A brand that sells toys online needs a ready-to-fly camera quadcopter with propeller guards. It is for beginners of about fourteen and up, who fly in living rooms and calm, dry gardens. They steer by a handset with a monitor and want both the live picture and a recording to keep. Most will hit walls, furniture and floors in the first week, and a craft that one crash ends comes back as a return.

The craft travels by parcel, assembled, in a carton whose inside size is fixed. The buyer must be able to change the battery and take out the memory card without tools. A broken rotor mount must be replaceable at home with a small screwdriver and no soldering.

The handset, monitor and charger exist already. The craft must work with them. It carries no load beyond its own camera.

| Target or limit | Value |
|---|---|
| Yearly volume | 100,000 |
| Carton, inside, with room for packing on every side | 185 x 185 x 55 mm |
| Flying mass, as declared on the box | 67 g |
| Supply, to suit the charger | 3.7 V nominal |
| Power in hover, video on | 19 W |
| Flight time in hover | 0.09 h (5.4 min) |
| Full thrust over weight, fresh battery | at least 1.5 |
| Flat wall, craft tilted up to 45° | guards touch before blades |
| Fall onto a hard floor | 1 m, still flies |
| Control and picture links | 2.4 GHz and 5.8 GHz |
| Recording | 720p on a microSD card |
| Battery and card | changed without tools |
| Rotor mount | replaced without soldering |

## Design

**What 67 g and 19 W leave for the rotors**

At 3.7 V, 19 W is 5.1 A. The video takes 1.1 W, or 0.3 A, so each of four motors may draw 1.2 A in hover. A 1.5 thrust ratio at 67 g needs 25 g a rotor. Beyond flight, the loads are a wall met while tilted and a fall that lands on one corner.

**A round body under the blade tips**

The carton is 185 mm square. I keep 10 mm a side for packing, so the craft is 165 mm over the guards. Rotors of 68 mm stand 84 mm apart.

| Choice | Taken | Rejected, and why |
|---|---|---|
| Body | Barrel, 34 high at its crown | A box 30 wide, 49.4 long and 34 high: its corners lie 32.1 mm from the rotor axes, inside the 34 mm blade radius, and the blade tips pass below its roof. |
| Arms | L-shaped, out of the body's sides | Straight diagonals would be shorter, about 16 mm to the pod against 38, but would leave at the corners beside lens and hatch. |
| Guards | Rim on the outer side only | A full ring of 39 mm radius adds about 137 mm of rim, or 0.5 g a guard. The mass has no room for it, though it would shield fingers from the side. |
| Drive | Propeller on the motor shaft | A gear stage adds two wheels and a shaft a rotor, all exposed to crashes. |

The barrel's back falls away toward nose and tail, so the blades pass about 4 mm above its shoulders. The nose is free for the lens and the tail for the battery.

**Does a small brushed motor turn the propeller fast enough?**

The motor is a coreless 8.5 x 20 mm type giving 1.06 mN m an ampere.

- Full throttle, 2.1 A: 4.2 V less 1.7 V in winding and leads and 0.5 V in the cell leaves 2.0 V, or about 18,000 rpm. Expected thrust is 33 g.
- Torque there is 1.06 x 2.1 = 2.2 mN m. The motor is rated at 2.0 continuous and 5 peak, so full throttle is for bursts.
- Hover, 1.2 A: 1.3 mN m at 13,400 rpm. This needs about 2.7 V, which a nearly empty cell still gives.

The shaft runs in the motor's two sintered sleeves. Like rotors stand on a diagonal, so unbalancing the diagonals gives yaw.

Thrust pushes the can up against the pod's roof. Crush ribs stop it turning, and a rib in the cup stands under it.

**Arms that twist as well as bend**

The rotor axis lies 33.75 mm to the side of the arm's root. Full thrust of 0.32 N therefore twists the root by 11 N mm. An open wire channel would be soft in twist, so a cemented cover closes the 5.5 x 4.6 mm section. The root is solid where its screw enters and sits on a shelf of the battery tray, which is the frame. The arms' flared collars hold the end caps against stops on the tray, so the caps need no screws.

**Keeping walls off the blades**

The guard's nearest bar reaches 39.1 mm from the axis and the blade 34 mm, a lead of 5.1 mm. The rim's upright face ends 3.0 mm below the top of the blade tips. A wall reaches the blade first only beyond arctan(5.1/3.0), about 60° of tilt. The spokes run about 2 mm or more below the blades and rise to the rim outside them.

**Battery out of the tail**

A 500 mAh cell of 20 x 9.5 x 38 mm slides into a tunnel in the tray. Its plug is mated outside on a flying lead and follows it in. The hatch carries its own hairpin latch. The card slides straight back through a window where the belly slopes upward.

**Materials and processes at 100,000 a year**

Injection moulding suits every rigid plastic piece at this volume. It asks for draft, walls near 1 mm and few slides.

| Pieces | Material | Process | What it asks of the shape |
|---|---|---|---|
| Tray | ABS | moulded | tunnel drafted 0.55° for one long slide |
| Shells, lens bezel | ABS | moulded | gates on hidden edges |
| Trim rings | ABS | moulded, sprayed red | taper along the barrel's axis |
| End caps | ABS | moulded | sockets cored from both sides |
| Arms, covers, pod tops | ABS | moulded | channel open below; two hands of arm and pod |
| Pod cups | milky ABS | moulded | 2° draft; the wall spreads the lamp's light |
| Hatch, guards | PP | moulded | bending spring; spokes widest at the parting |
| Propellers | PA6 | moulded | parted along the blade edges |
| Feet | silicone | compression moulded | barbed head pulled from the mould |
| Foam pads | foam | die cut | flat |
| Boards | FR4 | etched and reflowed | 0.8 mm thick |

Motors, lamps, cell, camera, card, switch, connectors, hinge pins and 28 tapping screws are bought.

**Leads and currents**

Each arm carries a motor pair and a thinner lamp pair, both ending in keyed plugs that pass the end cap's socket ahead of the root. Four motors at 2.1 A with the electronics make 8.8 A at full throttle. The cell gives 12.5 A (25C x 0.5 Ah); the battery plug is rated 9 A, which is close, but 15 A in bursts, and full throttle is no more than that. A blocked motor takes 4.9 A, so the controller stops all four after 0.2 s above 2.5 A in any one.

**Building it, and replacing an arm**

1. Join pod top, guard, motor, arm and cup into one limb, with leads and plugs.
2. Pass two limbs through each end cap and screw their roots to the tray.
3. Fit and plug the flight board, then screw the upper shell on from below.
4. Close the belly, which carries camera and video board. Push in the card.
5. Plug in the cell, slide it home and pin the hatch.
6. Press on the propellers. A moulded pip marks the clockwise ones and their pods.

To replace a limb, the owner removes battery, belly with its link plug, and upper shell, pulls the limb's two plugs and undoes one root screw.

**Check against the brief**

| Target | Verdict |
|---|---|
| 100,000 a year | The processes suit it; mould cavities for 400,000 limbs a year have to be worked out |
| Carton | Met: 165 x 165 x 41.2 mm leaves 10 mm a side, and 6.9 above and below |
| 67 g | Missed: the pieces add up to about 76 g, without the boards' chips, which must be weighed too. To the buyer: may the box declare what the final craft weighs? |
| 3.7 V | Met: one lithium-polymer cell. The buyer must say whether the charger takes its BT2.0 plug |
| 19 W in hover | To be tested, likely missed: 3.7 V x 5.3 A is 19.6 W, as 13,400 rpm lifts 4 x 33 x (13.4/18)² = 73 g, short of 76. The motor needs a winding with more torque per ampere, which costs some top speed |
| 5.4 min | To be tested: 0.5 Ah at 5.3 A (4 x 1.2 x 76/73 + 0.3) is 5.7 min to empty, so almost no reserve; the new winding must lower the current |
| Thrust ratio 1.5 | To be tested: 132/76 = 1.7 expected |
| Wall at 45° | Met in geometry, up to 60°; flex in a fast impact to be tested |
| 1 m fall | Likely missed on one foot |
| Radio links | Both fitted; protocols of handset and monitor to be got from the buyer, pairing and range to be tested |
| 720p on microSD | 720p camera, recorder and card are fitted; recording to be tested |
| Battery and card without tools | Met: latch, pull tab, plug and card work by hand |
| Mount without soldering | Met: only plugs and screws |

The fall is the main weakness. I estimate that an arm yields at its root at about 9 N, after 7 mm of give. That absorbs 0.5 x 9 x 7 = 32 N mm, while 76 g falling 1 m brings 745. A stiffer arm would add mass to a craft already too heavy, so the limb can still break and stays replaceable. Each arm must fold upward just outside the collar that holds the end cap, before it yields, so that the belly takes the rest of the fall, and then spring back; force, travel and mass have to be worked out and drop-tested.

The guards leave the inner side and top of each rotor open, so fingers can reach the blades there. Whether a blade injures them has to be worked out, and the guard closed if it does. A spoke pushed up from below may touch a blade at about 1.3 N, an estimate still to be tested. A hand can press harder than that, so this protection is missed. The spokes must be stiffened from below until a hand that catches the craft cannot press them into a blade. The clip leaves their roots only 4 mm of height, so the hand's force and the spokes' shape, depth and mass have to be worked out.

One stick is easily knocked while a hand is near the blades, so the controller must start the rotors only when both sticks are held down and outward for a second. Box and manual must warn to keep fingers, hair and eyes away from the rotors.

The new spokes, folding arms, winding and two-stick start are not in the model below yet, and its release waits for all of these steps:

1. Work out whether a blade injures fingers. Redraw spokes, arms and, if it does, the open guards, then press the spokes with the rotors still and drop the craft.
2. Weigh the craft and get the buyer's answer.
3. Choose the winding and recheck thrust, power and flight time.
4. Program the two-stick start and test it.

design.py (build123d, millimetres) builds the pieces and their assembly, and ends with product, the parts list, where each made piece names the folder of its shop programs. Its other words: bodies: what moves as one, the first standing still; joins: how the copies of a body hold; joints: a tree, each at 0 in the pose drawn; after: joints that move first; holds_by: the pair that keeps a setting, or hand, or load; stops: copies that meet at the end of a range; cables: drawn only; order: each copy with the way it comes from, and how far; show: about six seconds of the product at work; comes_out: pulls right out; limbs: a latch, tab or flap that bends as part of its piece; yearly: how many are made in a year; spec: the ratings, loads, sizes and flows of such a product; turn: leaves its place by turning; drives: what moves each axis; tools: tool points with their payload; balances: it walks, flies, swims or balances. Part 1 of 2:

FILE: design.py
from functools import cache
from math import cos, radians, sin, sqrt, tan

from build123d import *


# The nose points to -y. Heights in the pieces count from the mid plane of body and arms.
MID = 20  # mid plane over the floor
WALL, PLATE, RIB = 1.0, 1.1, 0.95  # curved walls, flat walls and ribs
DRAFT, FINE_DRAFT = 1.0, 0.7  # on walls; on bosses and ribs
PLAY, CRUSH, SNUG, LEAD_IN = 0.1, 0.1, 0.03, 0.3  # slip fits and crush ribs, a side; friction of plugs; entry chamfers
SCREW_D, HEAD_D, HEAD_H, SHORT_SCREW, LONG_SCREW = 1.4, 2.7, 1.16, 4, 5  # pan-head tapping screws
PILOT_D, CLEAR_D, BOSS_D, WELL_D, POST_D = 1.1, 1.6, 3.0, 2.9, 4.8  # screw bosses, and posts with a well for the head

# Barrel
BAND, NOSE, TAIL, CORNER = 15, 24.7, 22.5, 2.5  # half width; nose face; tail opening; edge of the nose
CROWN, CROWN_R = 17, 38.4  # half height and radius of back and belly
SHELL_X, TAIL_TOP = BAND - PLAY / 2, 8.9  # the shells drop between the rings with play; upper edge of the tail opening
RING_W, RING_DROP, RING_CORNER = 4, 4.8, 1.5
LAND = 0.5  # blunt edge of ring and hatch
RING_BORE, RING_SEAT, RING_TAB = 2.2, 5.9, (3.7, 6.6)  # insets of the ring's inside; its tabs along y
RELIEF_W, RELIEF_H, RELIEF_Z = 3.2, 0.2, 16.6  # room for the gate marks of the shells
CAP_X, CAP_DOME, CAP_DOME_R = BAND + RING_W, 21, 250
COLLAR_X, FLARE_X, FLARE = 21.2, 23.4, 1.1  # an arm's flared root: its seat, its end, and how far it stands out
BEZEL_D, BEZEL_H, BEZEL_TIP_D, APERTURE_D = 9.8, 2.7, 4.6, 3.0
BEZEL_FLANGE_D = 11.2  # behind the nose
VENT_W, VENT_L, VENT_YS = 1.2, 14, [-12.5 + 2.5 * k for k in range(10)]  # belly vents under the video chips
CARD_WINDOW = (14.6, 20.3)

# Hatch
HATCH_Y, HATCH_W, HATCH_H, HATCH_BACK_W, HATCH_BACK_H = TAIL + PLAY, 32.6, 19.2, 30.4, 16.2
HINGE_Z, KNUCKLE_R, EAR_R, EAR_X, HATCH_SWING = -9.6, 1.4, 2, 14.4, 120
PIVOT_D, PIVOT_L, KNURL_D, KNURL_L = 1, 5, 1.18, 2.4  # knurled hinge pins
NIB_W, NIB_R, GRIP_W, GRIP_SLIT, GRIP_Z, GRIP_RIDGE = 1.5, 2.3, 9.2, 1.15, 9.1, 1.2
STOP_W, STOP_R = 3.5, 2.1  # the open hatch bears on a low stop beside each ear
LOUVRES, LOUVRE_PITCH, LOUVRE_L, LOUVRE_LEAN, LOUVRE_Z = 7, 3.2, 6, 25, -3.4
LATCH_W, LATCH_T, LATCH_R, LATCH_Y, LATCH_Z, LATCH_RISE = 5.6, 1, 0.9, 17.4, 4.5, 17  # hairpin spring: its bend and the rise of its free leg
BARB_W, BARB_Y, BARB_Z, BARB_H, CATCH_Z = 8.4, 20.15, 6.9, 1.45, 6  # a bar under the free leg ends in a barb on each side, 0.9 deep behind the shell's catches
BARB_LEAN = 20  # the barbs' faces lean less than square to the line from the bend, so a pull draws them tighter
LATCH_BEND = 18  # degrees that free the barbs: 5 N down on the grip

# Arms
ROTOR = 42  # rotor axes from the middle, in x and y
ARM_Y, ARM_W, ELBOW_OUT, ELBOW_IN = 8.25, 5.5, 3.6, 2
ARM_H = 4.6
TENON_W, TENON_TOP, TENON_FOOT, TENON_END = 4.8, 1.95, -ARM_H / 2, 1.3  # keyed ends
ROOT_X, ARM_SCREW_X, SHELF_X, SHELF_T = 11.9, 13.5, 15.4, 1.7  # the solid root on the tray's shelf
SOCKET_X, NOTCH_W, NOTCH_H = 18.5, 2.8, 1.4  # the cap's socket ends on the tray's stops; the leads pass in a notch under the root
EYE_Z, EYE_D, SPIGOT_Z = 0.2, 5.4, 0.35  # the screw clamps the eye, clear of the spigot's end
CHANNEL_W, COVER_W, COVER_X, BOND = 2.4, 2.9, 18.1, 0.05  # wire channel; its cover, cemented in a rebate, closes the section against twist

# Pods, about the rotor axis, +y away from the body
POD_IN, POD_OUT, POD_W, POD_WAIST, POD_SIDE_R = -16.2, 9.5, 12, -4, 58
POD_HEEL_R, POD_TOE_R = 1, 0.45
STEP_FOOT, STEP_TOP, DECK_END = -7.8, -6.3, 5.3
POD_SPLIT, BLOCK_Z, STEP_Z, DECK_Z, TOE_Z, TUBE_Z = 1, 3.9, 4.6, 7.3, 5.2, 11.4
TUBE_D, WINDOW_D, BUSH_RING_D, TUBE_RIB_H = 10.5, 7.6, 4.6, 0.3
POD_SCREW_IN, POD_SCREW_OUT = -10.6, 6.9
LEG_W, LEG_Z = 3.2, -7  # the pod top's legs in the cup's slots
CUP_Z, CUP_HEEL, CUP_FLAT, CUP_DRAFT, CUP_EDGE = -14.5, -5, (-7, 4.6), 2, 1.2
STUB_D, FOOT_H, FOOT_STEM_D, FOOT_HEAD_D, FOOT_HEAD_H = 5.2, 2.4, 2.9, 3.8, 1.2
LAMP_Y, LAMP_Z, LAMP_D = -6.35, -9.6, 2
MOTOR_D, MOTOR_L, SHAFT_D, SHAFT_L, MOTOR_Z = 8.5, 20, 1, 6, TUBE_Z - PLATE  # 8520 coreless motor
SEAT_D, SEAT_L, SEAT_RIBS, SEAT_RIB_D, SEAT_RIB_L = MOTOR_D - 0.05, 2.4, 4, 0.5, 2
PIP_D, PIP_H, POD_PIP, BLADE_PIP_R = 1, 0.25, (4.3, -5.1), 8  # a pip marks the clockwise propellers and their pods

# Guards
GUARD_R, GUARD_CORNER_R, SPOKE_ANGLES, RIM_W = 39.6, 44.2, (-30, 0, 90, 120), 1.8
CLIP_D, CLIP_SPAN, LUG_R, LUG_D, FIN_L = 13.2, 212, 7, 3, 10
CLIP_H, RIM_H, RIM_Z, FIN_H = 4, 2.6, 12.7, 4.8
LUG_Z, LUG_EAR, LUG_EAR_D = 6.3, 1.7, 3.4  # the lug stands on an ear of the pod and is screwed to it from below
# Radius and width of a spoke; the height of its middle and its depth
SPOKE = ((5.7, 2, DECK_Z + CLIP_H / 2, 3.8), (16, 1.8, 8.9, 3.5), (26, 1.6, 9.1, 3), (34, 1.45, 10.3, 2.5), (GUARD_R, 1.4, RIM_Z, 2))

# Propellers
PROP_R, HUB_D, HUB_TIP_D = 34, 5.6, 2.2
BORE_FLATS, NECK_D, NECK_L = 0.9, 0.6, 0.8  # three flats bite the shaft, and its end stops on the neck
HUB_Z, BLADE_Z, HUB_SHOULDER, HUB_TOP, BLADE_EDGE, CAMBER = 11.9, 15.8, 17.5, 21.2, 0.45, 0.05
# Radius, chord in plan; pitch angle and thickness
BLADE = ((1.6, 3.6, 28, 1.5), (4.5, 5.4, 30, 1.3), (8, 6.7, 30, 1.15), (12, 7.4, 26, 1.05), (17, 7.8, 20, 0.95), (22, 7.5, 16, 0.85), (27, 6.6, 14, 0.8), (31, 5.4, 12, 0.75), (34.3, 4.0, 11, 0.7))
BLADE_ANGLES = {"rear right": 140, "front left": 138, "rear left": 42, "front right": 38}

# Tray, battery, boards and camera
CELL_W, CELL_H, CELL_L, CELL_Z = 20, 9.5, 38, -7.45  # 500 mAh pouch with its protection board
PULL_X, PULL_T, PULL_H = (5, 9.5), 0.2, 5.4  # its tape tab, beside the latch
BAY_FRONT, DECK_REAR, TRAY_REAR, TRAY_X, TRAY_TOP, TRAY_FOOT = -16.7, 15, 20.6, 11.6, 3.6, -8.75
BAY_DRAFT, MOUTH_Y, MOUTH_FLARE, GUIDE_H = 0.55, (19.8, 22.3), (1.75, 1.4), 6.5  # the bay's mouth flares between two guides
UPPER_SCREWS, LUG_T = [(s * x, y) for x, y in ((8.3, -20), (13.1, 19)) for s in (-1, 1)], 1.2
LOWER_SCREWS = [(s * 12.4, y) for y in (-14.6, 14.6) for s in (-1, 1)]
BOARD_T, BOARD_HOLE_D, PIN_HOLE_D = 0.8, 1.6, 0.5
FLIGHT_W, FLIGHT_L, FLIGHT_Z, FLIGHT_SCREWS = 27.6, 30, 4.8, [(-11.8, 0), (11.8, 0)]
FLIGHT_RESTS, KEY_PIN, KEY_PIN_D = [(s * 7.8, y) for y in (-13.2, 13.4) for s in (-1, 1)], (-7.8, -13.2), 1.2
VIDEO_W, VIDEO_L, VIDEO_Z, VIDEO_NOTCH = 27, 29, -11.2, (9.5, 11.7)
VIDEO_SCREWS, VIDEO_RESTS = [(11.2, -7.5), (-11.2, 7.5)], [(-11.6, -7.5), (12.2, 6)]
PITCH, PLUG_W, LINK_W, PLUG_T, SOCKET_H, PLUG_HEAD, SHROUD = 1.25, 4.25, 6.75, 3.2, 4.2, 1.5, 0.45  # PicoBlade two-way and four-way connectors
PIN_OFFSET, LINK_L, LINK_H, LINK_PIN = 0.45, 5.5, 3.5, 1.05  # an upright socket's pins off its middle; the side-entry socket
LAMP_PITCH, LAMP_PLUG_W, LAMP_PLUG_T, LAMP_PLUG_HEAD = 1, 4, 2.9, 2.1  # JST SH two-way connector
ARM_SOCKET, LAMP_SOCKET, LINK_SOCKET_X, LINK_PADS_X = (11.2, 4.6), (11.65, 10.25), 8.5, 8.2
POWER_PITCH, POWER_W, POWER_H, POWER_L, POWER_HEAD, POWER_DEPTH = 2, 5.4, 3, 6, 4.5, 3.5  # BT2.0 pins in a plain keyed housing
POWER_X, POWER_MOUTH, POWER_PADS, POWER_HOLE_D = -7.1, 12.9, ((6.1, 12.6), (3.6, 12.6)), 1.1  # the mated pair lies on the flight board; its lead's holes
POWER_WIRE, MOTOR_WIRE, LINK_WIRE, LAMP_WIRE, POWER_CORE = 1.5, 0.8, 0.5, 0.4, 0.75  # AWG 22, 26, 30 and 32 over the insulation; the strands of the first
CARD_W, CARD_L, CARD_T, CARD_Y, CARD_SOCKET = 11, 15, 0.76, 2.5, (12, 11.4, 1.42)  # microSD
SWITCH_AT, SWITCH_BODY, KNOB, KNOB_L, SWITCH_TRAVEL = (-10.3, -0.6), (9, 3.6, 3.5), 1.5, 2, 2  # the knob ends inside the belly's skin, so that the shell takes a hard landing
SWITCH_WINDOW = (4.8, 7.5)  # room for a fingernail at both ends of the knob's travel
CAMERA_W, CAMERA_BACK, CAMERA_L, LENS_D = 8, -17.9, 3.2, 7  # M7 lens module
FOAM_L, FOAM_W, FOAM_T, FOAM_SQUEEZED = 8, 3, 2.5, 1.7
RADIO_ANTENNA, VIDEO_ANTENNA, RIBBON_Y = (2.6, -13.6), (8.6, -13.2), -13.4

BASE = (Align.CENTER, Align.CENTER, Align.MIN)
CORNERS = {"rear right": (1, 1), "front left": (-1, -1), "rear left": (-1, 1), "front right": (1, -1)}
WAYS = [(k - 1.5) * PITCH for k in range(4)]
FLIGHT_TOP, VIDEO_TOP, POWER_Z = FLIGHT_Z + BOARD_T, VIDEO_Z + BOARD_T, FLIGHT_Z + BOARD_T + POWER_H / 2
CAMERA_Y, CELL_Y, ARM_END, STUB_Z = CAMERA_BACK - CAMERA_L / 2, BAY_FRONT + FOAM_SQUEEZED, ROTOR + POD_IN, FOOT_H - MID


def slope(angle):
    return tan(radians(angle))


def polar(r, angle):
    return r * cos(radians(angle)), r * sin(radians(angle))


def block(xs, ys, zs, mode=Mode.ADD):
    """A box between two values of each coordinate."""
    with Locations([tuple(sum(v) / 2 for v in (xs, ys, zs))]):
        Box(*(abs(b - a) for a, b in (xs, ys, zs)), mode=mode)


def post(places, d, tip, root, mode=Mode.ADD, draft=FINE_DRAFT):
    """Round bosses or cored holes along z, d across at the tip and drafted toward the root."""
    with Locations([Plane((x, y, tip), z_dir=(0, 0, root - tip)) for x, y in places]):
        if draft:
            Cone(d / 2, d / 2 + abs(root - tip) * slope(draft), abs(root - tip), align=BASE, mode=mode)
        else:
            Cylinder(d / 2, abs(root - tip), align=BASE, mode=mode)


def bore(places, d, mouth, floor, lead=LEAD_IN):
    """Straight holes along z with a lead-in at the mouth."""
    post(places, d, floor, mouth, Mode.SUBTRACT, 0)
    post(places, d - 0.02, mouth + (lead if floor > mouth else -lead), mouth, Mode.SUBTRACT, 35)


def rib(xs, ys, tip, root):
    """A drafted rib along z, of that size at its tip."""
    grow = 2 * abs(root - tip) * slope(FINE_DRAFT)
    foot = Face.make_rect(abs(xs[1] - xs[0]) + grow, abs(ys[1] - ys[0]) + grow, Plane((sum(xs) / 2, sum(ys) / 2, root), (1, 0, 0), (0, 0, tip - root)))
    extrude(foot, abs(root - tip), taper=FINE_DRAFT)


def drafted(plan, height, angle):
    """A plan raised (or sunk, if the height is negative) with drafted sides."""
    z = plan.face().center().Z
    solid = Solid.extrude(plan.face(), (0, 0, height))
    return solid.draft(solid.faces() - solid.faces().filter_by(Axis.Z), Plane((0, 0, z), z_dir=(0, 0, height)), angle)


def side_view(*points):
    """A polygon in y and z."""
    return Face(Wire.make_polygon([(0, y, z) for y, z in points]))


def across(face, half, mode=Mode.ADD):
    """A side view, extruded to both sides of x = 0."""
    extrude(face.moved(Location((-half, 0, 0))), 2 * half, dir=(1, 0, 0), mode=mode)


# ---------------------------------------------------------------- body

def barrel(inset, corner, x=0, lean=0):
    """The body's side outline, inset from its skin: two arcs between a flat nose and tail."""
    end, back = NOSE - inset, CROWN * slope(lean)
    with BuildSketch(Plane.YZ.offset(x)) as outline:
        Polygon((end, 0), (end - back, CROWN + 1), (back - end, CROWN + 1), (-end, 0), (back - end, -CROWN - 1), (end - back, -CROWN - 1), align=None)
        for side in (1, -1):
            with Locations((0, side * (CROWN - CROWN_R))):
                Circle(CROWN_R - inset, mode=Mode.INTERSECT)
        fillet([v for v in outline.vertices() if abs(v.Y) > 1], corner)
    return outline.sketch


def band(inset):
    return barrel(inset, CORNER - inset, lean=DRAFT)


def shell_wall(side):
    """The bare wall of the upper (1) or lower (-1) shell."""
    with BuildPart() as wall:
        across(band(0), SHELL_X)
        chamfer([e for e in wall.edges() if abs(e.center().X) > SHELL_X - 0.01], 0.2)
        across(band(WALL), BAND, Mode.SUBTRACT)
        block((-BAND, BAND), (-NOSE - 1, TAIL), (0, side * (CROWN + 1)), Mode.INTERSECT)
        with Locations(Plane.XZ.offset(NOSE)):
            Cylinder(BEZEL_D / 2 + PLAY, 3 * WALL, mode=Mode.SUBTRACT)
    return wall.part


def make_upper_shell():
    with BuildPart() as shell:
        post(UPPER_SCREWS, BOSS_D, LUG_T, CROWN)
        # Ribs on the camera's foam pad
        for x in (-2.5, 2.5):
            rib((x - RIB / 2, x + RIB / 2), (-NOSE, CAMERA_BACK), CAMERA_W / 2 + FOAM_SQUEEZED, CROWN)
        across(band(WALL / 2), SHELL_X, Mode.INTERSECT)
        add(shell_wall(1))
        block((-BAND, BAND), (TAIL - 1, NOSE), (0, TAIL_TOP), Mode.SUBTRACT)
        # Two catches for the hatch, with ramps that lead its barbs in; the spring passes between them
        y = BARB_Y + 1.5 * PLAY
        catch = side_view((y - 0.1, CROWN), (y, BARB_Z), (y + (BARB_Z - CATCH_Z) * slope(BARB_LEAN), CATCH_Z), (y + 0.7, CATCH_Z + 0.1), (TAIL - PLAY, BARB_Z + 0.5), (TAIL, CROWN))
        with BuildPart():
            for s in (-1, 1):
                extrude(catch.moved(Location((s * BARB_W / 2, 0, 0))), (BARB_W - LATCH_W) / 2 - 2 * PLAY, dir=(-s, 0, 0))
            across(band(WALL / 2), SHELL_X, Mode.INTERSECT)
        bore(UPPER_SCREWS, PILOT_D, LUG_T, LUG_T + LONG_SCREW)
        post(UPPER_SCREWS, PILOT_D - 0.1, 8.4, LUG_T + LONG_SCREW, Mode.SUBTRACT, 0.55)
    return shell.part


def hatch_stops():
    """The place along the knuckle, the width and the reach of each stop."""
    return [(0, NIB_W, NIB_R), *((s * (EAR_X - 2 * PLAY - STOP_W / 2), STOP_W, STOP_R) for s in (-1, 1))]


def make_lower_shell():
    with BuildPart() as shell:
        post(LOWER_SCREWS, POST_D, TRAY_FOOT, -CROWN)
        post(VIDEO_SCREWS, BOSS_D, VIDEO_Z, -CROWN)
        post(VIDEO_RESTS, 1.4, VIDEO_Z, -CROWN)
        # Camera pocket: two cheeks, a saddle for the lens and a rib under the holder
        cheek, front = CAMERA_W / 2 + PLAY, CAMERA_BACK - CAMERA_L - PLAY
        for s in (-1, 1):
            rib((s * cheek, s * (cheek + RIB)), (front - RIB, CAMERA_BACK - 0.3), 0, -CROWN)
        rib((-cheek - RIB / 2, cheek + RIB / 2), (front - RIB, front), 0, -CROWN)
        rib((-RIB / 2, RIB / 2), (front - RIB / 2, CAMERA_Y), -CAMERA_W / 2, -CROWN)
        with Locations(Plane.XZ.offset(-front + RIB / 2)):
            Cylinder(LENS_D / 2 + PLAY, RIB + 0.3, mode=Mode.SUBTRACT)
        # Fingers that guide the upper shell's nose
        for x in (-11.8, 11.8):
            rib((x - RIB / 2, x + RIB / 2), (-NOSE, -NOSE + 2.4), 0, -CROWN)
            across_nose = (-NOSE + WALL + PLAY, -NOSE + 2.4)
            block((x - RIB / 2, x + RIB / 2), across_nose, (0, 1.5))
        chamfer(shell.edges().filter_by(Axis.X).group_by(Axis.Z)[-1].group_by(Axis.Y)[0], LEAD_IN)
        across(band(WALL / 2), SHELL_X, Mode.INTERSECT)
        add(shell_wall(-1))
        # Hinge knuckle, with a nib in its middle and the hatch's stops at its ends
        bar = EAR_X - 2 * PLAY
        across(side_view((TAIL - 0.7, HINGE_Z), (NOSE, HINGE_Z), (NOSE, HINGE_Z + WALL), (TAIL - 0.1, HINGE_Z + WALL)), bar)
        with Locations(Plane.YZ.shift_origin((0, NOSE, HINGE_Z))):
            Cylinder(KNUCKLE_R, 2 * bar)
        for x, width, r in hatch_stops():
            nib = [(NOSE + y, HINGE_Z + z) for y, z in (polar(0.5, 90 - HATCH_SWING), polar(r, 90 - HATCH_SWING), polar(r, 65 - HATCH_SWING), polar(1, -100))]
            extrude(side_view(*nib).moved(Location((x - width / 2, 0, 0))), width, dir=(1, 0, 0))
        for s in (-1, 1):
            with Locations(Plane((s * bar, NOSE, HINGE_Z), z_dir=(-s, 0, 0))):
                Cylinder((PIVOT_D - 0.01) / 2, 3.4, align=BASE, mode=Mode.SUBTRACT)
                Cone(PIVOT_D / 2 + 0.15, PIVOT_D / 2 - 0.1, LEAD_IN, align=BASE, mode=Mode.SUBTRACT)
        # Screw holes, vents, and windows for card and switch
        post(LOWER_SCREWS, WELL_D, TRAY_FOOT - WALL, -CROWN, Mode.SUBTRACT)
        post(LOWER_SCREWS, CLEAR_D, TRAY_FOOT, -CROWN, Mode.SUBTRACT, 0)
        bore(VIDEO_SCREWS, PILOT_D, VIDEO_Z, VIDEO_Z - 3.9)
        with BuildSketch(Plane.XY.offset(-CROWN)):
            with Locations([(0, y) for y in VENT_YS]):
                SlotOverall(VENT_L, VENT_W)
            with Locations((0, sum(CARD_WINDOW) / 2)):
                RectangleRounded(CARD_W + 1.4, CARD_WINDOW[1] - CARD_WINDOW[0], 0.5)
            with Locations(SWITCH_AT):
                RectangleRounded(*SWITCH_WINDOW, 1)
        extrude(amount=CROWN + HINGE_Z + 0.2, mode=Mode.SUBTRACT)
    return shell.part


def make_trim_ring():
    with BuildPart() as ring:
        loft([barrel(0, CORNER, BAND).face(), barrel(0.02, CORNER, BAND + LAND).face(), barrel(RING_DROP, RING_CORNER, CAP_X).face()], ruled=True)
        loft([barrel(RING_BORE, RING_CORNER, BAND).face(), barrel(RING_SEAT, 1, CAP_X - WALL).face()], ruled=True, mode=Mode.SUBTRACT)
        extrude(barrel(RING_SEAT, 1, CAP_X - WALL), WALL, dir=(1, 0, 0), mode=Mode.SUBTRACT)
        # Tabs inside the shells
        with BuildSketch(Plane.YZ.offset(BAND)):
            add(Plane.YZ.to_local_coords(barrel(WALL + 2 * PLAY, RING_CORNER)))
            add(Plane.YZ.to_local_coords(barrel(RING_BORE, RING_CORNER)), mode=Mode.SUBTRACT)
            with BuildSketch(mode=Mode.INTERSECT):
                with GridLocations(sum(RING_TAB), 0, 2, 1):
                    Rectangle(RING_TAB[1] - RING_TAB[0], 2 * CROWN)
                with Locations((-NOSE, 0)):
                    Rectangle(6, 8)
        extrude(amount=-WALL)
        # Reliefs for the shells' gate marks
        for s in (-1, 1):
            block((BAND, BAND + RELIEF_H), (-RELIEF_W / 2, RELIEF_W / 2), (0, s * RELIEF_Z), Mode.SUBTRACT)
        # The tail opening
        block((0, CAP_X), (TAIL, NOSE), (-CROWN, CROWN), Mode.SUBTRACT)
        block((0, BAND + 0.7), (TAIL - 1.5, NOSE), (-6.5, 6.5), Mode.SUBTRACT)
    return ring.part


def make_end_cap():
    with BuildPart() as cap:
        extrude(barrel(RING_DROP, RING_CORNER, CAP_X), 3, dir=(1, 0, 0), taper=3)
        with Locations((CAP_DOME - CAP_DOME_R, 0, 0)):
            Sphere(CAP_DOME_R, rotation=(0, 0, 180), mode=Mode.INTERSECT)
        fillet(cap.faces().filter_by(GeomType.SPHERE).edges(), 0.6)
        # Seats that carry on the flare of the arms
        with BuildSketch(Plane.YZ.offset(COLLAR_X), mode=Mode.PRIVATE) as seats:
            with GridLocations(2 * ARM_Y, 0, 2, 1):
                RectangleRounded(ARM_W + 2 * FLARE + PLAY, ARM_H + 2 * FLARE, FLARE + 0.2)
        with BuildPart():
            for seat in seats.sketch.faces():
                add(Solid.extrude_taper(seat, (-0.8, 0, 0), -45))
        # Spigot in the trim ring, and the hollow behind the dome
        extrude(barrel(RING_SEAT + PLAY, 1, CAP_X), WALL, dir=(-1, 0, 0), taper=5)
        with BuildPart(mode=Mode.SUBTRACT):
            extrude(barrel(RING_SEAT + 2 * PLAY + WALL, 0.6, CAP_X - 1.2), 3, dir=(1, 0, 0), taper=3)
            with Locations((CAP_DOME - CAP_DOME_R, 0, 0)):
                Sphere(CAP_DOME_R - WALL, rotation=(0, 0, 180), mode=Mode.INTERSECT)
        # Sockets for the arms' tenons; the plugs go through first, and their leads lie in the notch while the root follows
        sockets, w, h = [(s * ARM_Y, (TENON_TOP + TENON_FOOT) / 2) for s in (-1, 1)], TENON_W + 2 * PLAY, TENON_TOP - TENON_FOOT + 2 * PLAY
        with BuildSketch(Plane.YZ.offset(CAP_X + WALL)):
            with Locations([(y, z - NOTCH_H / 2) for y, z in sockets]):
                RectangleRounded(w + 2 * PLATE + PLAY, h + NOTCH_H + 2 * PLATE + PLAY, 1)
        extrude(amount=SOCKET_X - CAP_X - WALL, taper=DRAFT)
        with BuildSketch(Plane.YZ.offset(COLLAR_X)):
            with Locations(sockets):
                Rectangle(w, h)
        extrude(amount=SOCKET_X - COLLAR_X, mode=Mode.SUBTRACT)
        chamfer([e for f in cap.faces().filter_by(Axis.X).group_by(Axis.X)[-1] for wire in f.inner_wires() for e in wire.edges()], LEAD_IN)
        for y, z in sockets:
            block((SOCKET_X, COLLAR_X), (y - NOTCH_W / 2, y + NOTCH_W / 2), (z, z - h / 2 - NOTCH_H), Mode.SUBTRACT)
    return cap.part


def hatch_plate(planes, inset):
    """The hatch's outline in each plane, inset from its bevelled sides."""
    faces = []
    for y in planes:
        k = max(y - HATCH_Y - LAND, 0) / (NOSE - HATCH_Y - LAND)
        with BuildSketch(Plane.XZ.offset(-y)) as outline:
            RectangleRounded(HATCH_W + k * (HATCH_BACK_W - HATCH_W) - 2 * inset, HATCH_H + k * (HATCH_BACK_H - HATCH_H) - 2 * inset, 2 - inset)
        faces.append(outline.sketch.face())
    return faces


def hairpin(r, end):
    """The side view of all that lies within r of the latch's bend and its two legs, back to y = end."""
    y, z = polar(r, 90 + LATCH_RISE)
    top = (end, LATCH_Z + z + (end - LATCH_Y - y) * slope(LATCH_RISE))
    with BuildSketch(Plane.YZ) as outline:
        with BuildLine():
            ThreePointArc((LATCH_Y + y, LATCH_Z + z), (LATCH_Y - r, LATCH_Z), (LATCH_Y, LATCH_Z - r))
            Polyline((LATCH_Y, LATCH_Z - r), (end, LATCH_Z - r - (end - LATCH_Y) * slope(DRAFT)), top, (LATCH_Y + y, LATCH_Z + z))
        make_face()
    return outline.sketch


def barb(front):
    """The side view of the latch's bar, from y = front to its catching face; its back slopes to clear the catches as the hatch swings."""
    foot = BARB_Z - BARB_H
    return side_view((BARB_Y + BARB_H * slope(BARB_LEAN), foot), (BARB_Y, BARB_Z), (BARB_Y - 0.2, BARB_Z - 0.05), (front, foot + 0.25), (front, foot))


def make_hatch():
    inner = NOSE - PLATE
    with BuildPart() as hatch:
        loft(hatch_plate((HATCH_Y, HATCH_Y + LAND, NOSE), 0), ruled=True)
        fillet(hatch.faces().sort_by(Axis.Y)[-1].edges(), 0.8)
        loft(hatch_plate((HATCH_Y, inner), 1.5), ruled=True, mode=Mode.SUBTRACT)
        block((-EAR_X, EAR_X), (HATCH_Y, NOSE), (-CROWN, HINGE_Z + KNUCKLE_R + 2 * PLAY), Mode.SUBTRACT)
        # Hinge ears
        with BuildSketch(Plane.YZ.offset(EAR_X)):
            with Locations((NOSE, HINGE_Z)):
                Circle(EAR_R)
            Polygon((HATCH_Y, HINGE_Z), (NOSE, HINGE_Z), (NOSE, HINGE_Z + EAR_R), (inner, HINGE_Z + 3.4), (HATCH_Y, HINGE_Z + 3.4), align=None)
        ear = extrude(amount=HATCH_W / 2 - EAR_X, mode=Mode.PRIVATE).solid()
        ear = ear.draft(ear.faces().filter_by(Axis.X), Plane((0, HATCH_Y, 0), z_dir=(0, 1, 0)), DRAFT)
        add([ear, ear.mirror(Plane.YZ)])
        with Locations(Plane.YZ.shift_origin((0, NOSE, HINGE_Z))):
            Cylinder(PIVOT_D / 2 + PLAY, HATCH_W, mode=Mode.SUBTRACT)
        # Hairpin latch in a notch of the hatch
        block((-GRIP_W / 2 - GRIP_SLIT, GRIP_W / 2 + GRIP_SLIT), (HATCH_Y, NOSE), (LATCH_Z - LATCH_R - 0.3, CROWN), Mode.SUBTRACT)
        with BuildPart():
            with BuildSketch(Plane.XZ.offset(-NOSE)):
                Rectangle(LATCH_W + 0.1, 2 * CROWN)
            extrude(amount=NOSE - LATCH_Y + 2 * LATCH_T + LATCH_R, taper=FINE_DRAFT)
            across(hairpin(LATCH_R + LATCH_T, NOSE), LATCH_W, Mode.INTERSECT)
            across(hairpin(LATCH_R, NOSE) - barb(LATCH_Y - LATCH_R), LATCH_W, Mode.SUBTRACT)
            across(barb(BARB_Y - 1.65), BARB_W / 2)
        # Thumb grip on the latch's free end, between two slits
        grip = ((HATCH_Y + PLAY, GRIP_Z - 1.3), (NOSE, GRIP_Z - 1.35), (NOSE, GRIP_Z + GRIP_RIDGE), (NOSE - 0.8, GRIP_Z + GRIP_RIDGE), (NOSE - 1, GRIP_Z + 0.05), (HATCH_Y + PLAY, GRIP_Z))
        across(side_view(*grip), GRIP_W / 2)
        # Rib that holds the battery on its pad
        with BuildSketch(Plane.XZ.offset(-inner)):
            with Locations((-1, 0.6)):
                Rectangle(8, WALL + 0.1)
        extrude(amount=inner - CELL_Y - CELL_L, taper=DRAFT)
        with BuildSketch(Plane.XZ.offset(-NOSE)):
            with Locations([((k - (LOUVRES - 1) / 2) * LOUVRE_PITCH, LOUVRE_Z) for k in range(LOUVRES)]):
                SlotOverall(LOUVRE_L, VENT_W, rotation=90 + LOUVRE_LEAN)
        extrude(amount=PLATE, mode=Mode.SUBTRACT)
    return hatch.part


def make_lens_bezel():
    seat, flange, back = LENS_D / 2 + PLAY, -WALL - 2 * PLAY, -WALL - 2 * PLAY - PLATE
    with BuildPart() as bezel:
        with BuildSketch(Plane.XZ):
            with BuildLine():
                Polyline((BEZEL_TIP_D / 2, BEZEL_H), (APERTURE_D / 2 + 0.3, BEZEL_H), (APERTURE_D / 2, BEZEL_H - 0.5), (APERTURE_D / 2, 1.75), (seat, 0.6),
                         (seat, back + LEAD_IN), (seat + 0.2, back), (BEZEL_FLANGE_D / 2 - 0.05, back), (BEZEL_FLANGE_D / 2, flange), (BEZEL_D / 2, flange), (BEZEL_D / 2 - 0.03, 1.2))
                RadiusArc((BEZEL_D / 2 - 0.03, 1.2), (BEZEL_TIP_D / 2, BEZEL_H), -7)
            make_face()
        revolve(axis=Axis.Z)
    return bezel.part


def battery_bay(end):
    """The drafted tunnel for the cell, from its front wall through the flared mouth to y = end."""
    faces = []
    for y, (wider, higher) in ((BAY_FRONT, (0, 0)), (MOUTH_Y[0], (0, 0)), (MOUTH_Y[1], MOUTH_FLARE), (end, MOUTH_FLARE)):
        with BuildSketch(Plane((0, y, CELL_Z + (CELL_H + 0.25) / 2), (1, 0, 0), (0, 1, 0))) as outline:
            grow = 2 * (y - BAY_FRONT) * slope(BAY_DRAFT)
            RectangleRounded(CELL_W + 0.4 + grow + 2 * wider, CELL_H + 0.25 + grow + 2 * higher, 0.5)
        faces.append(outline.sketch.face())
    return Solid.make_loft([f.outer_wire() for f in faces], ruled=True)


def make_tray():
    front = BAY_FRONT - WALL
    with BuildPart() as tray:
        with BuildSketch(mode=Mode.PRIVATE) as plan:
            with Locations((0, (front + TRAY_REAR) / 2)):
                RectangleRounded(2 * TRAY_X, TRAY_REAR - front, 0.5)
        extrude(plan.sketch, TRAY_TOP, taper=FINE_DRAFT)
        extrude(plan.sketch.face().rotate(Axis.Y, 180), -TRAY_FOOT, taper=FINE_DRAFT)
        # Shelves with cheeks for the arms; the outer cheeks run on as stops for the end caps, and so set the body's width
        for sx, sy in CORNERS.values():
            seat, cheek = TENON_W / 2 + PLAY, TENON_W / 2 + PLAY + PLATE + PLAY
            rib((sx * (TRAY_X - 0.6), sx * (SHELF_X - 0.05)), (sy * ARM_Y - cheek, sy * ARM_Y + cheek), TENON_FOOT - SHELF_T, 0)
            rib((sx * (SHELF_X - 1), sx * (SOCKET_X - 0.05)), (sy * (ARM_Y + seat + PLAY), sy * (ARM_Y + cheek)), TENON_FOOT - SHELF_T, 0)
            block((sx * TRAY_X, sx * SOCKET_X), (sy * ARM_Y - seat, sy * ARM_Y + seat), (TENON_FOOT, 0), Mode.SUBTRACT)
        with BuildSketch(Plane.XY.offset(TENON_FOOT)):
            with GridLocations(2 * ARM_SCREW_X, 2 * ARM_Y, 2, 2):
                Circle(CLEAR_D / 2)
        extrude(amount=-SHELF_T, mode=Mode.SUBTRACT)
        # Guides for the cell; bosses for the lower shell and the flight board; lugs for the upper shell
        start, end, tip = MOUTH_Y[0] - 0.2, MOUTH_Y[1], TRAY_X + MOUTH_FLARE[0] + 0.15
        for s in (-1, 1):
            guide = Face(Wire.make_polygon([(s * x, y, 0) for x, y in ((TRAY_X - 2, start), (TRAY_X - PLAY, start), (tip, end), (TRAY_X - 2, end))]))
            add(drafted(guide, -GUIDE_H, FINE_DRAFT))
        post(LOWER_SCREWS, BOSS_D, TRAY_FOOT, 0)
        post(FLIGHT_SCREWS, BOSS_D, FLIGHT_Z, 0)
        with BuildSketch():
            for x, y in UPPER_SCREWS:
                with Locations((x, y + 1) if y < 0 else (x - x / abs(x) * 0.5, y)):
                    RectangleRounded(*((3.6, 5.6) if y < 0 else (4.4, 3.2)), 1)
        extrude(amount=LUG_T)
        post(FLIGHT_RESTS, 1.8, FLIGHT_Z, TRAY_TOP)
        post([KEY_PIN], KEY_PIN_D - 0.2, FLIGHT_TOP + 0.3, FLIGHT_Z, draft=4)
        # Deck and floor end short, so that fingers reach the cell; windows save weight
        with BuildSketch(Plane.XY.offset(TRAY_FOOT)):
            with Locations((0, TRAY_REAR)):
                RectangleRounded(CELL_W - 1, 2 * (TRAY_REAR - DECK_REAR), 1)
        extrude(amount=TRAY_TOP - TRAY_FOOT, mode=Mode.SUBTRACT)
        # A ramp leads the battery's mated plugs up onto the flight board
        edge = FLIGHT_L / 2 + 2 * PLAY
        ramp = side_view((DECK_REAR - 0.5, 2), (DECK_REAR - 0.5, TRAY_TOP), (edge, TRAY_TOP), (edge + 0.05, FLIGHT_TOP - PLAY), (edge + 0.8, FLIGHT_TOP - PLAY), (TRAY_REAR - PLAY, TRAY_TOP + PLAY), (TRAY_REAR - PLAY, 2))
        extrude(ramp.moved(Location((POWER_X + POWER_W / 2, 0, 0))), POWER_W, dir=(-1, 0, 0))
        add(battery_bay(NOSE), mode=Mode.SUBTRACT)
        with BuildSketch(Plane.XY.offset(TRAY_TOP)):
            for y, width in ((-9.5, 13), (1.5, 18.4)):
                with Locations((0, y)):
                    RectangleRounded(width, 9.5, 2)
        extrude(amount=-2, mode=Mode.SUBTRACT)
        bore(LOWER_SCREWS, PILOT_D, TRAY_FOOT, TRAY_FOOT + 4.6)
        post(LOWER_SCREWS, PILOT_D + 0.2, TRAY_FOOT + 4.6, 0, Mode.SUBTRACT)
        bore(FLIGHT_SCREWS, PILOT_D, FLIGHT_Z, 0)
        post(UPPER_SCREWS, CLEAR_D, 0, LUG_T, Mode.SUBTRACT, 0)
    return tray.part


def make_foam_pad():
    with BuildPart() as pad:
        with BuildSketch():
            RectangleRounded(FOAM_L, FOAM_W, 0.5)
        extrude(amount=FOAM_T)
    return pad.part


# ---------------------------------------------------------------- arms

def elbow(width, z, start=COLLAR_X, end=ARM_END):
    """The rear right arm's L in plan, at that width."""
    h, inset = width / 2, (ARM_W - width) / 2
    with BuildSketch(Plane.XY.offset(z)) as plan:
        Polygon((start, ARM_Y - h), (ROTOR + h, ARM_Y - h), (ROTOR + h, end), (ROTOR - h, end), (ROTOR - h, ARM_Y + h), (start, ARM_Y + h), align=None)
        fillet(plan.vertices().sort_by_distance((ROTOR + h, ARM_Y - h, 0))[0], ELBOW_OUT - inset)
        fillet(plan.vertices().sort_by_distance((ROTOR - h, ARM_Y + h, 0))[0], ELBOW_IN + inset)
    return plan.sketch


def arm_section(x, grow):
    """The arm's drafted section at its root, grown on all sides."""
    w, h = ARM_W + PLAY + 2 * grow, ARM_H + 2 * grow
    with BuildSketch(Plane((x, ARM_Y, 0), (0, 1, 0), (1, 0, 0))) as section:
        Trapezoid(w, h, 90 - DRAFT)
        fillet(section.vertices().group_by(Axis.Y)[0], max(grow, 0.1))
        fillet(section.vertices().group_by(Axis.Y)[-1], grow + 0.45)
    return section.sketch


@cache
def make_arm_a():
    foot, eye = -ARM_H / 2, (ROTOR, ROTOR + POD_SCREW_IN)
    with BuildPart() as arm:
        add(drafted(elbow(ARM_W + PLAY, foot, COLLAR_X - 1, ARM_END + 1), ARM_H, DRAFT))
        fillet(arm.faces().sort_by(Axis.Z)[-1].edges(), 0.4)
        block((COLLAR_X, 2 * ROTOR), (0, ARM_END), (foot, -foot), Mode.INTERSECT)
        loft([arm_section(COLLAR_X, FLARE), arm_section(COLLAR_X + 1, FLARE / 3), arm_section(FLARE_X + 0.2, -0.05)])
        # Tenons for the end cap and the pod; the pod's tenon ends in an eye
        add(drafted(elbow(TENON_W, foot, ROOT_X, ARM_END + TENON_END), TENON_TOP - foot, FINE_DRAFT))
        chamfer([e for e in arm.edges() if e.center().X < ROOT_X + 0.1 and e.center().Z > foot + 0.1], LEAD_IN)
        block((ROTOR - TENON_W / 2 + PLAY, ROTOR + TENON_W / 2 - PLAY), (ARM_END, eye[1]), (EYE_Z, TENON_TOP))
        post([eye], EYE_D, EYE_Z, TENON_TOP, draft=0)
        # Wire channel, and the rebate for its cover
        mouth = ARM_END + TENON_END + PLAY
        add(drafted(elbow(CHANNEL_W, foot, FLARE_X + 0.6, ARM_END - PLATE), ARM_H - PLATE, DRAFT), mode=Mode.SUBTRACT)
        add(drafted(elbow(CHANNEL_W, foot, SHELF_X, mouth), EYE_Z - foot, DRAFT), mode=Mode.SUBTRACT)
        extrude(elbow(COVER_W + 2 * BOND, foot + PLATE, COVER_X - PLAY, mouth), PLATE + FLARE, dir=(0, 0, -1), mode=Mode.SUBTRACT)
        bore([(ARM_SCREW_X, ARM_Y)], PILOT_D, foot, TENON_TOP)
        bore([eye], BOSS_D + 2 * PLAY, TENON_TOP, EYE_Z)
    return arm.part


def make_arm_b():
    with BuildPart() as arm:
        add(make_arm_a())
        mirror(about=Plane.YZ, mode=Mode.REPLACE)
    return arm.part


def make_arm_cover():  # turned over, it fits the other hand
    with BuildPart() as cover:
        extrude(elbow(COVER_W, -PLATE / 2, COVER_X, ARM_END + TENON_END), PLATE)
    return cover.part


# ---------------------------------------------------------------- pods

def pod_plan(inset, rounded=True):
    """The pod's outline where top and cup meet."""
    r = POD_SIDE_R - inset
    side = [(POD_W / 2 - POD_SIDE_R + sqrt(r * r - (y - POD_WAIST) ** 2), y) for y in (POD_IN + inset, POD_WAIST, POD_OUT - inset)]
    other = [(-x, y) for x, y in side[::-1]]
    with BuildSketch(Plane.XY.offset(POD_SPLIT)) as plan:
        with BuildLine():
            ThreePointArc(*side)
            Line(side[-1], other[0])
            ThreePointArc(*other)
            Line(other[-1], side[0])
        make_face()
        if rounded:
            fillet(plan.vertices().group_by(Axis.Y)[0], POD_HEEL_R - inset / 2)
            fillet(plan.vertices().group_by(Axis.Y)[-1], POD_TOE_R)
    return plan.sketch


def pod_roof(inset):
    """The pod top's side view: inboard block, step, motor deck and falling toe."""
    with BuildSketch(Plane.YZ) as roof:
        with BuildLine():
            RadiusArc((POD_IN - 2, BLOCK_Z - 0.3), (STEP_FOOT, STEP_Z), 60)
            Polyline((STEP_FOOT, STEP_Z), (STEP_TOP, DECK_Z), (DECK_END, DECK_Z), (2 * POD_OUT - DECK_END, 2 * TOE_Z - DECK_Z), (2 * POD_OUT - DECK_END, -2), (POD_IN - 2, -2), (POD_IN - 2, BLOCK_Z - 0.3))
        make_face()
        if inset:
            offset(amount=-inset, kind=Kind.INTERSECTION)
    return roof.sketch


@cache
def make_pod_top_a():
    lug, inner, outer = [polar(LUG_R, 45)], [(0, POD_SCREW_IN)], [(0, POD_SCREW_OUT)]
    with BuildPart() as pod:
        add(drafted(pod_plan(0), DECK_Z, DRAFT))
        across(pod_roof(0), POD_W, Mode.INTERSECT)
        fillet([e for e in pod.edges() if e.bounding_box().min.Z > POD_SPLIT + 1], 0.4)
        # The hollow on both sides of the motor tube
        with BuildPart(mode=Mode.SUBTRACT):
            add(drafted(pod_plan(PLATE), DECK_Z, DRAFT))
            across(pod_roof(PLATE), POD_W, Mode.INTERSECT)
            post([(0, 0)], TUBE_D + 0.5, POD_SPLIT, DECK_Z, Mode.SUBTRACT)
            across(side_view((-3.9, POD_SPLIT), (POD_OUT, POD_SPLIT), (POD_OUT, DECK_Z), (-4, DECK_Z)), POD_W, Mode.SUBTRACT)
        with BuildSketch(Plane.XY.offset(POD_SPLIT)):
            with Locations((-2.6, 6.7)):
                SlotOverall(3.2, 1.8, rotation=90)
            with Locations((2.6, 7.5)):
                Circle(0.9)
        extrude(amount=3.6, taper=DRAFT, mode=Mode.SUBTRACT)
        post([(0, 0)], TUBE_D - 0.1, TUBE_Z, DECK_Z - 0.5, draft=0.6)
        chamfer(pod.faces().sort_by(Axis.Z)[-1].edges(), LEAD_IN)
        # Ear for the guard's lug: a seat above it clocks the guard, and a niche under it takes the screw's head
        post(lug, LUG_EAR_D - 0.05, LUG_Z, LUG_Z - LUG_EAR)
        post(lug, LUG_D + 2 * PLAY, LUG_Z, DECK_Z, Mode.SUBTRACT, 5)
        post(lug, LUG_EAR_D, LUG_Z - LUG_EAR, POD_SPLIT, Mode.SUBTRACT)
        post(lug, SCREW_D + PLAY, LUG_Z, POD_SPLIT, Mode.SUBTRACT, 0)
        # Spigot in the arm's eye
        post(inner, TENON_W - 0.6, TENON_TOP, BLOCK_Z)
        post(inner, BOSS_D - 0.04, SPIGOT_Z, TENON_TOP)
        # Legs along the motor
        side, seat = POD_W / 2 - 0.2, MOTOR_D / 2 + 0.15
        for s in (-1, 1):
            with BuildSketch(Plane((s * (side + seat) / 2, 0, POD_SPLIT), (1, 0, 0), (0, 0, -1))):
                Rectangle(side - seat, LEG_W)
            extrude(amount=POD_SPLIT - LEG_Z, taper=DRAFT)
        # Seat for an 8.5 mm can; crush ribs in its drafted entry hold the can upright and against turning
        throat = MOTOR_Z - SEAT_L
        post([(0, 0)], MOTOR_D, throat, POD_SPLIT, Mode.SUBTRACT, DRAFT)
        post([(0, 0)], SEAT_D, MOTOR_Z, throat, Mode.SUBTRACT, 0)
        ribs = [polar(MOTOR_D / 2 - CRUSH + SEAT_RIB_D / 2, 360 * (k + 0.5) / SEAT_RIBS) for k in range(SEAT_RIBS)]
        post(ribs, SEAT_RIB_D, throat - SEAT_RIB_L, throat, draft=0)
        post(ribs, SEAT_RIB_D - 2 * LEAD_IN * slope(30), throat - SEAT_RIB_L - LEAD_IN, throat - SEAT_RIB_L, draft=30)
        # Four windows over the motor's face
        with BuildSketch(Plane.XY.offset(TUBE_Z)):
            Circle(WINDOW_D / 2)
            Circle(BUSH_RING_D / 2, mode=Mode.SUBTRACT)
            with PolarLocations(0, 2, angular_range=180):
                Rectangle(WINDOW_D + 1, PLATE, mode=Mode.SUBTRACT)
            Circle(BUSH_RING_D / 2 - RIB)
        extrude(amount=-PLATE, taper=2, mode=Mode.SUBTRACT)
        # The spokes run on over the tube's rim
        with BuildSketch(Plane.XY.offset(TUBE_Z)):
            with PolarLocations((WINDOW_D + 0.1) / 2, 4):
                RectangleRounded(1.7, RIB, 0.3)
        extrude(amount=TUBE_RIB_H, taper=10)
        block((-TENON_W / 2 - PLAY, TENON_W / 2 + PLAY), (POD_IN - 1, POD_IN + 2), (POD_SPLIT, TENON_TOP), Mode.SUBTRACT)
        bore(inner, PILOT_D, SPIGOT_Z, STEP_Z - 0.9)
        bore(outer, PILOT_D, POD_SPLIT, POD_SPLIT + 4.5)
    return pod.part


def make_pod_top_b():
    with BuildPart() as pod:
        add(make_pod_top_a())
        post([(-POD_PIP[0], POD_PIP[1])], PIP_D - 0.2, DECK_Z + PIP_H, DECK_Z, draft=20)
        mirror(about=Plane.YZ, mode=Mode.REPLACE)
    return pod.part


def cup_body(inset):
    """The boat-shaped cup as a solid, inset from its skin."""
    with BuildPart() as cup:
        add(drafted(pod_plan(inset, rounded=False), CUP_Z - POD_SPLIT - 1, CUP_DRAFT))
        with BuildSketch(Plane.YZ) as keel:
            ends = [(flat + 1.3 * (end - flat), CUP_Z + 1.3 * (CUP_HEEL - CUP_Z)) for flat, end in zip(CUP_FLAT, (POD_IN, POD_OUT))]
            Polygon(ends[0], (CUP_FLAT[0], CUP_Z), (CUP_FLAT[1], CUP_Z), ends[1], (ends[1][0], 5), (ends[0][0], 5), align=None)
            fillet(keel.vertices().group_by(Axis.Y)[0], 3.5)
            if inset:
                offset(amount=-inset, kind=Kind.INTERSECTION)
        across(keel.sketch, POD_W, Mode.INTERSECT)
        fillet([e for e in cup.edges() if abs(e.center().X) < 1 and CUP_HEEL - 2 < e.center().Z < 0], 3 - inset)
        fillet([e for e in cup.edges() if abs(e.center().X) > 1 and e.center().Z < POD_SPLIT - 0.1], CUP_EDGE - inset / 2)
    return cup.part


def make_pod_cup():
    posts = [(0, POD_SCREW_IN), (0, POD_SCREW_OUT)]
    with BuildPart() as cup:
        post(posts[:1], POST_D, EYE_Z, CUP_Z)
        post(posts[1:], POST_D, POD_SPLIT, CUP_Z)
        post([(0, LAMP_Y)], LAMP_D + 2 * RIB + PLAY, LAMP_Z, CUP_Z)
        rib((-RIB / 2, RIB / 2), (FOOT_HEAD_D / 2 + 0.3, POD_SCREW_OUT), MOTOR_Z - MOTOR_L, CUP_Z)
        add(cup_body(WALL / 2), mode=Mode.INTERSECT)
        with BuildPart():
            add(cup_body(0))
            add(cup_body(PLATE), mode=Mode.SUBTRACT)
        post([(0, 0)], STUB_D, STUB_Z, CUP_Z + WALL / 2, draft=5)
        post([(0, 0)], FOOT_STEM_D, CUP_Z + PLATE, STUB_Z, Mode.SUBTRACT)
        post([(0, 0)], FOOT_STEM_D, STUB_Z + LEAD_IN, STUB_Z, Mode.SUBTRACT, 35)
        bore([(0, LAMP_Y)], LAMP_D + PLAY, LAMP_Z, LAMP_Z - 3.2, 0.2)
        post(posts[:1], WELL_D, EYE_Z - WALL, CUP_Z, Mode.SUBTRACT)
        post(posts[1:], WELL_D, POD_SPLIT - WALL, CUP_Z, Mode.SUBTRACT)
        post(posts, CLEAR_D, POD_SPLIT, CUP_HEEL, Mode.SUBTRACT, 0)
        # Notch for the arm's tenon, and slots for the pod top's legs
        block((-TENON_W / 2 - PLAY, TENON_W / 2 + PLAY), (POD_IN - 1, POD_IN + 2), (TENON_FOOT, POD_SPLIT), Mode.SUBTRACT)
        across(leg_slot(), POD_W, Mode.SUBTRACT)
    return cup.part


def leg_slot():
    top, foot = LEG_W / 2 + PLAY, LEG_W / 2 - PLAY
    return side_view((-top, POD_SPLIT), (-foot, LEG_Z - PLAY), (foot, LEG_Z - PLAY), (top, POD_SPLIT))


def make_foot():
    with BuildPart() as foot:
        Cylinder(STUB_D / 2, FOOT_H, align=BASE)
        fillet(foot.edges().sort_by(Axis.Z)[0], 1.6)
        floor = MID + CUP_Z + PLATE  # the head springs open over the cup's floor
        post([(0, 0)], FOOT_STEM_D, FOOT_H, floor, draft=0)
        post([(0, 0)], FOOT_HEAD_D, floor, floor + FOOT_HEAD_H, draft=0)
        chamfer(foot.edges().sort_by(Axis.Z)[-1], 0.7)
    return foot.part


# ---------------------------------------------------------------- rotors

def spoke_section(r, width, z, depth):
    """A spoke's upright section: widest at the parting, with round edges."""
    edge = width / 2 - depth / 2 * slope(2 * DRAFT)
    with BuildSketch(Plane((r, 0, z), (0, 1, 0), (1, 0, 0))) as section:
        Polygon((width / 2, 0), (edge, depth / 2), (-edge, depth / 2), (-width / 2, 0), (-edge, -depth / 2), (edge, -depth / 2), align=None)
        fillet([v for v in section.vertices() if abs(v.Y) > 0.1], 0.55)
    return section.sketch.face()

def make_guard():
    joints = [Vector(polar(GUARD_R, a)) for a in SPOKE_ANGLES]
    joints.insert(2, Vector(polar(GUARD_CORNER_R, 45)))
    with BuildPart() as guard:
        # Rim of four straight bars
        ways = [(joints[1] - joints[0]).normalized(), (joints[3] - joints[4]).normalized()]
        ends = [joints[0] - ways[0] * 1.2, joints[4] - ways[1] * 1.2]
        with BuildSketch(Plane.XY.offset(RIM_Z - RIM_H / 2)) as rim:
            line = [ends[0], *joints[1:4], ends[1]]
            outs = [(b - a).normalized().rotate(Axis.Z, -90) for a, b in zip(line, line[1:])]
            mitres = [outs[0], *((a + b) / (1 + a.dot(b)) for a, b in zip(outs, outs[1:])), outs[-1]]
            edges = [[p + m * s * RIM_W / 2 for p, m in zip(line, mitres)] for s in (1, -1)]
            Polygon(*edges[0], *edges[1][::-1], align=None)
            fillet(rim.vertices(), 0.7)
        extrude(amount=RIM_H)
        fillet(guard.edges().filter_by(Plane.XY), 0.6)
        # Upright fins on the rim's ends
        for end, way, out in zip(ends, ways, (outs[0], outs[-1])):
            foot = Plane(end + way * (FIN_L / 2 + 0.2) + out * 0.65 + Vector(0, 0, RIM_Z - 0.5), way, (0, 0, 1))
            with BuildSketch(foot):
                RectangleRounded(FIN_L, 1.3, 0.3)
            with BuildSketch(foot.offset(FIN_H + 0.5)):
                with Locations((1, 0)):
                    RectangleRounded(FIN_L - 2.6, RIB, 0.3)
            loft(ruled=True)
        # Clip round the motor tube, and the lug on its diagonal
        with BuildSketch(Plane.XZ.rotated((0, 0, 45 - CLIP_SPAN / 2))) as clip:
            bore_r, lean, waist = TUBE_D / 2, CLIP_H / 2 * slope(DRAFT), DECK_Z + CLIP_H / 2
            Polygon((bore_r, waist), (bore_r + lean, DECK_Z), (CLIP_D / 2 - lean, DECK_Z), (CLIP_D / 2, waist), (CLIP_D / 2 - lean, DECK_Z + CLIP_H), (bore_r + lean, DECK_Z + CLIP_H), align=None)
            chamfer([v for v in clip.vertices() if abs(v.Y - waist) > 1], 0.25)
        revolve(axis=Axis.Z, revolution_arc=CLIP_SPAN)
        lug = [polar(LUG_R, 45)]
        for tip in (DECK_Z + CLIP_H + PLAY, LUG_Z):
            post(lug, LUG_D - 2 * abs(tip - waist) * slope(FINE_DRAFT), tip, waist)
        bore(lug, PILOT_D, LUG_Z, LUG_Z - LUG_EAR + LONG_SCREW + 0.6)
        # Deep, tapered spokes run level under the blades and rise to the rim outside them
        spoke = loft([spoke_section(*row) for row in SPOKE], mode=Mode.PRIVATE)
        add([spoke.rotate(Axis.Z, angle) for angle in SPOKE_ANGLES])
    return guard.part


def camber_line(row, s):
    """A point of a blade section's middle line, from the trailing (-1) to the leading edge (1)."""
    r, chord, pitch, _ = row
    y = s * chord / 2
    return Vector(r, y, BLADE_Z + y * slope(pitch) + CAMBER * chord * (0.5 - s * s))


def blade_section(row):
    spots = (-1, -0.75, -0.4, 0, 0.4, 0.7, 0.9, 1)
    half = [(BLADE_EDGE + (row[3] - BLADE_EDGE) * (1 - s * s) ** 0.7 * (1 + 0.3 * s)) / 2 / cos(radians(row[2])) for s in spots]
    back, face = ([camber_line(row, s) + Vector(0, 0, side * h) for s, h in zip(spots, half)] for side in (1, -1))
    return Face(Wire([Edge.make_spline(back, parameters=spots), Edge.make_line(back[-1], face[-1]), Edge.make_spline(face, parameters=spots), Edge.make_line(face[0], back[0])]))


@cache
def make_propeller_ccw():
    with BuildPart() as propeller:
        loft([blade_section(row) for row in BLADE])
        with BuildSketch(Plane.XY.offset(HUB_Z)):
            with Locations((PROP_R + 1, 0)):
                Rectangle(4, 8)
            RectangleRounded(2 * PROP_R, 4.9, 1.1, mode=Mode.SUBTRACT)
        extrude(amount=HUB_TOP - HUB_Z, mode=Mode.SUBTRACT)
        add(propeller.part.rotate(Axis.Z, 180))
        with BuildSketch(Plane.YZ):
            with BuildLine():
                Polyline((HUB_TIP_D / 2, HUB_TOP), (0, HUB_TOP), (0, HUB_Z), (HUB_D / 2 - 0.9, HUB_Z), (HUB_D / 2 - 0.05, HUB_Z + 1.4), (HUB_D / 2, BLADE_Z), (HUB_D / 2 - 0.05, HUB_SHOULDER))
                RadiusArc((HUB_D / 2 - 0.05, HUB_SHOULDER), (HUB_TIP_D / 2, HUB_TOP), -6)
            make_face()
        revolve(axis=Axis.Z)
        with BuildSketch(Plane.XY.offset(HUB_Z)):
            Circle(SHAFT_D / 2 + 0.02)
            RegularPolygon(BORE_FLATS / 2, 3, major_radius=False, mode=Mode.INTERSECT)
        extrude(amount=MOTOR_Z + SHAFT_L - HUB_Z, mode=Mode.SUBTRACT)
        post([(0, 0)], BORE_FLATS - 0.05, HUB_Z + 0.4, HUB_Z, Mode.SUBTRACT, 35)
        post([(0, 0)], NECK_D, MOTOR_Z + SHAFT_L, HUB_TOP, Mode.SUBTRACT, 0)
        bore([(0, 0)], SHAFT_D + 0.1, HUB_TOP, MOTOR_Z + SHAFT_L + NECK_L, 0.15)
    return propeller.part


def make_propeller_cw():
    with BuildPart() as propeller:
        add(make_propeller_ccw())
        under = BLADE_Z - 2 * PIP_H
        post([(-BLADE_PIP_R, 0), (BLADE_PIP_R, 0)], PIP_D - 0.2, under - PIP_H, BLADE_Z, draft=8)
        mirror(about=Plane.XZ, mode=Mode.REPLACE)
    return propeller.part


# ---------------------------------------------------------------- boards

def arm_pins(corner):
    """The two pins of a motor's socket: plus, outward, and minus."""
    sx, sy = CORNERS[corner]
    return [(sx * ARM_SOCKET[0] - sy * PIN_OFFSET, sy * (ARM_SOCKET[1] + s * PITCH / 2)) for s in (1, -1)]


def make_flight_board():
    with BuildPart() as board:
        with BuildSketch():
            RectangleRounded(FLIGHT_W, FLIGHT_L, 1)
            with Locations(FLIGHT_SCREWS):
                Circle(BOARD_HOLE_D / 2, mode=Mode.SUBTRACT)
            with Locations([KEY_PIN]):
                Circle((KEY_PIN_D + PLAY) / 2, mode=Mode.SUBTRACT)
            with Locations([p for corner in CORNERS for p in arm_pins(corner)] + [(LINK_PADS_X, way) for way in WAYS] + [RADIO_ANTENNA]):
                Circle(PIN_HOLE_D / 2, mode=Mode.SUBTRACT)
            with Locations(*POWER_PADS):
                Circle(POWER_HOLE_D / 2, mode=Mode.SUBTRACT)
        extrude(amount=BOARD_T)
    return board.part


def make_video_board():
    with BuildPart() as board:
        with BuildSketch() as outline:
            Rectangle(VIDEO_W, 2 * VIDEO_NOTCH[1])
            Rectangle(2 * VIDEO_NOTCH[0], VIDEO_L)
            fillet(outline.vertices(), 1)
            with Locations(VIDEO_SCREWS):
                Circle(BOARD_HOLE_D / 2, mode=Mode.SUBTRACT)
            with Locations([(LINK_SOCKET_X, way) for way in WAYS] + [VIDEO_ANTENNA]):
                Circle(PIN_HOLE_D / 2, mode=Mode.SUBTRACT)
        extrude(amount=BOARD_T)
    return board.part


# ---------------------------------------------------------------- bought parts, all

def make_screw(length):
    with BuildPart() as screw:
        with BuildSketch(Plane.XZ):
            Polygon((0, -length), (0.15, -length), (SCREW_D / 2, 1.12 - length), (SCREW_D / 2, 0), (HEAD_D / 2, 0), (HEAD_D / 2, 0.67), (1.2, 1), (0.95, HEAD_H), (0, HEAD_H), align=None)
        revolve(axis=Axis.Z)
        with BuildSketch(Plane.XY.offset(HEAD_H)):
            with PolarLocations(0, 2, angular_range=180):
                Rectangle(1.5, 0.35)
        extrude(amount=-0.6, mode=Mode.SUBTRACT)
    return screw.part


def make_pivot():
    with BuildPart() as pin:
        Cylinder(PIVOT_D / 2, PIVOT_L, align=BASE)
        chamfer(pin.edges().filter_by(GeomType.CIRCLE), 0.1)
        with BuildSketch(Plane.XY.offset(PIVOT_L - 0.4)):
            with PolarLocations(KNURL_D / 2 - 0.12, 8):
                RegularPolygon(0.12, 4)
        extrude(amount=-KNURL_L)
    return pin.part


def make_motor():  # the shaft runs in two sintered sleeves in the can
    with BuildPart() as motor:
        post([(0, 0)], MOTOR_D, 0, -MOTOR_L, draft=0)
        chamfer(motor.edges().filter_by(GeomType.CIRCLE), 0.25)
        post([(0, 0)], 2.5, 0.6, 0, draft=0)
        post([(0, 0)], SHAFT_D + 0.05, 0.6, 1.5 - MOTOR_L, Mode.SUBTRACT, 0)
    return motor.part


def make_motor_shaft():
    with BuildPart() as shaft:
        post([(0, 0)], SHAFT_D, SHAFT_L, 1.55 - MOTOR_L, draft=0)
        chamfer(shaft.edges().sort_by(Axis.Z)[-1], 0.15)
    return shaft.part


def make_lamp():
    with BuildPart() as lamp:
        post([(0, 0)], LAMP_D, -2.9, 0, draft=0)
        fillet(lamp.edges().sort_by(Axis.Z)[0], 0.9)
        post([(0, 0)], LAMP_D + 0.6, 0.7, 0, draft=0)
        post([(-0.6, 0), (0.6, 0)], 0.4, 2.2, 0.7, draft=0)
    return lamp.part


def plug_nose(w, t, length, mode):
    """The part of a plug that enters its socket, below z = 0, with a key on one side."""
    block((-w / 2, w / 2), (-t / 2, t / 2), (-length, 0), mode)
    block((-w / 4, w / 4), (t / 2, t / 2 + 0.2), (-length, 0), mode)


def make_plug(w, t=PLUG_T, head=PLUG_HEAD, depth=SOCKET_H - 0.8):
    with BuildPart() as plug:
        block((-w / 2, w / 2), (-t / 2, t / 2), (0, head))
        plug_nose(w - 2 * SHROUD + SNUG, t - 2 * SHROUD, depth, Mode.ADD)
    return plug.part
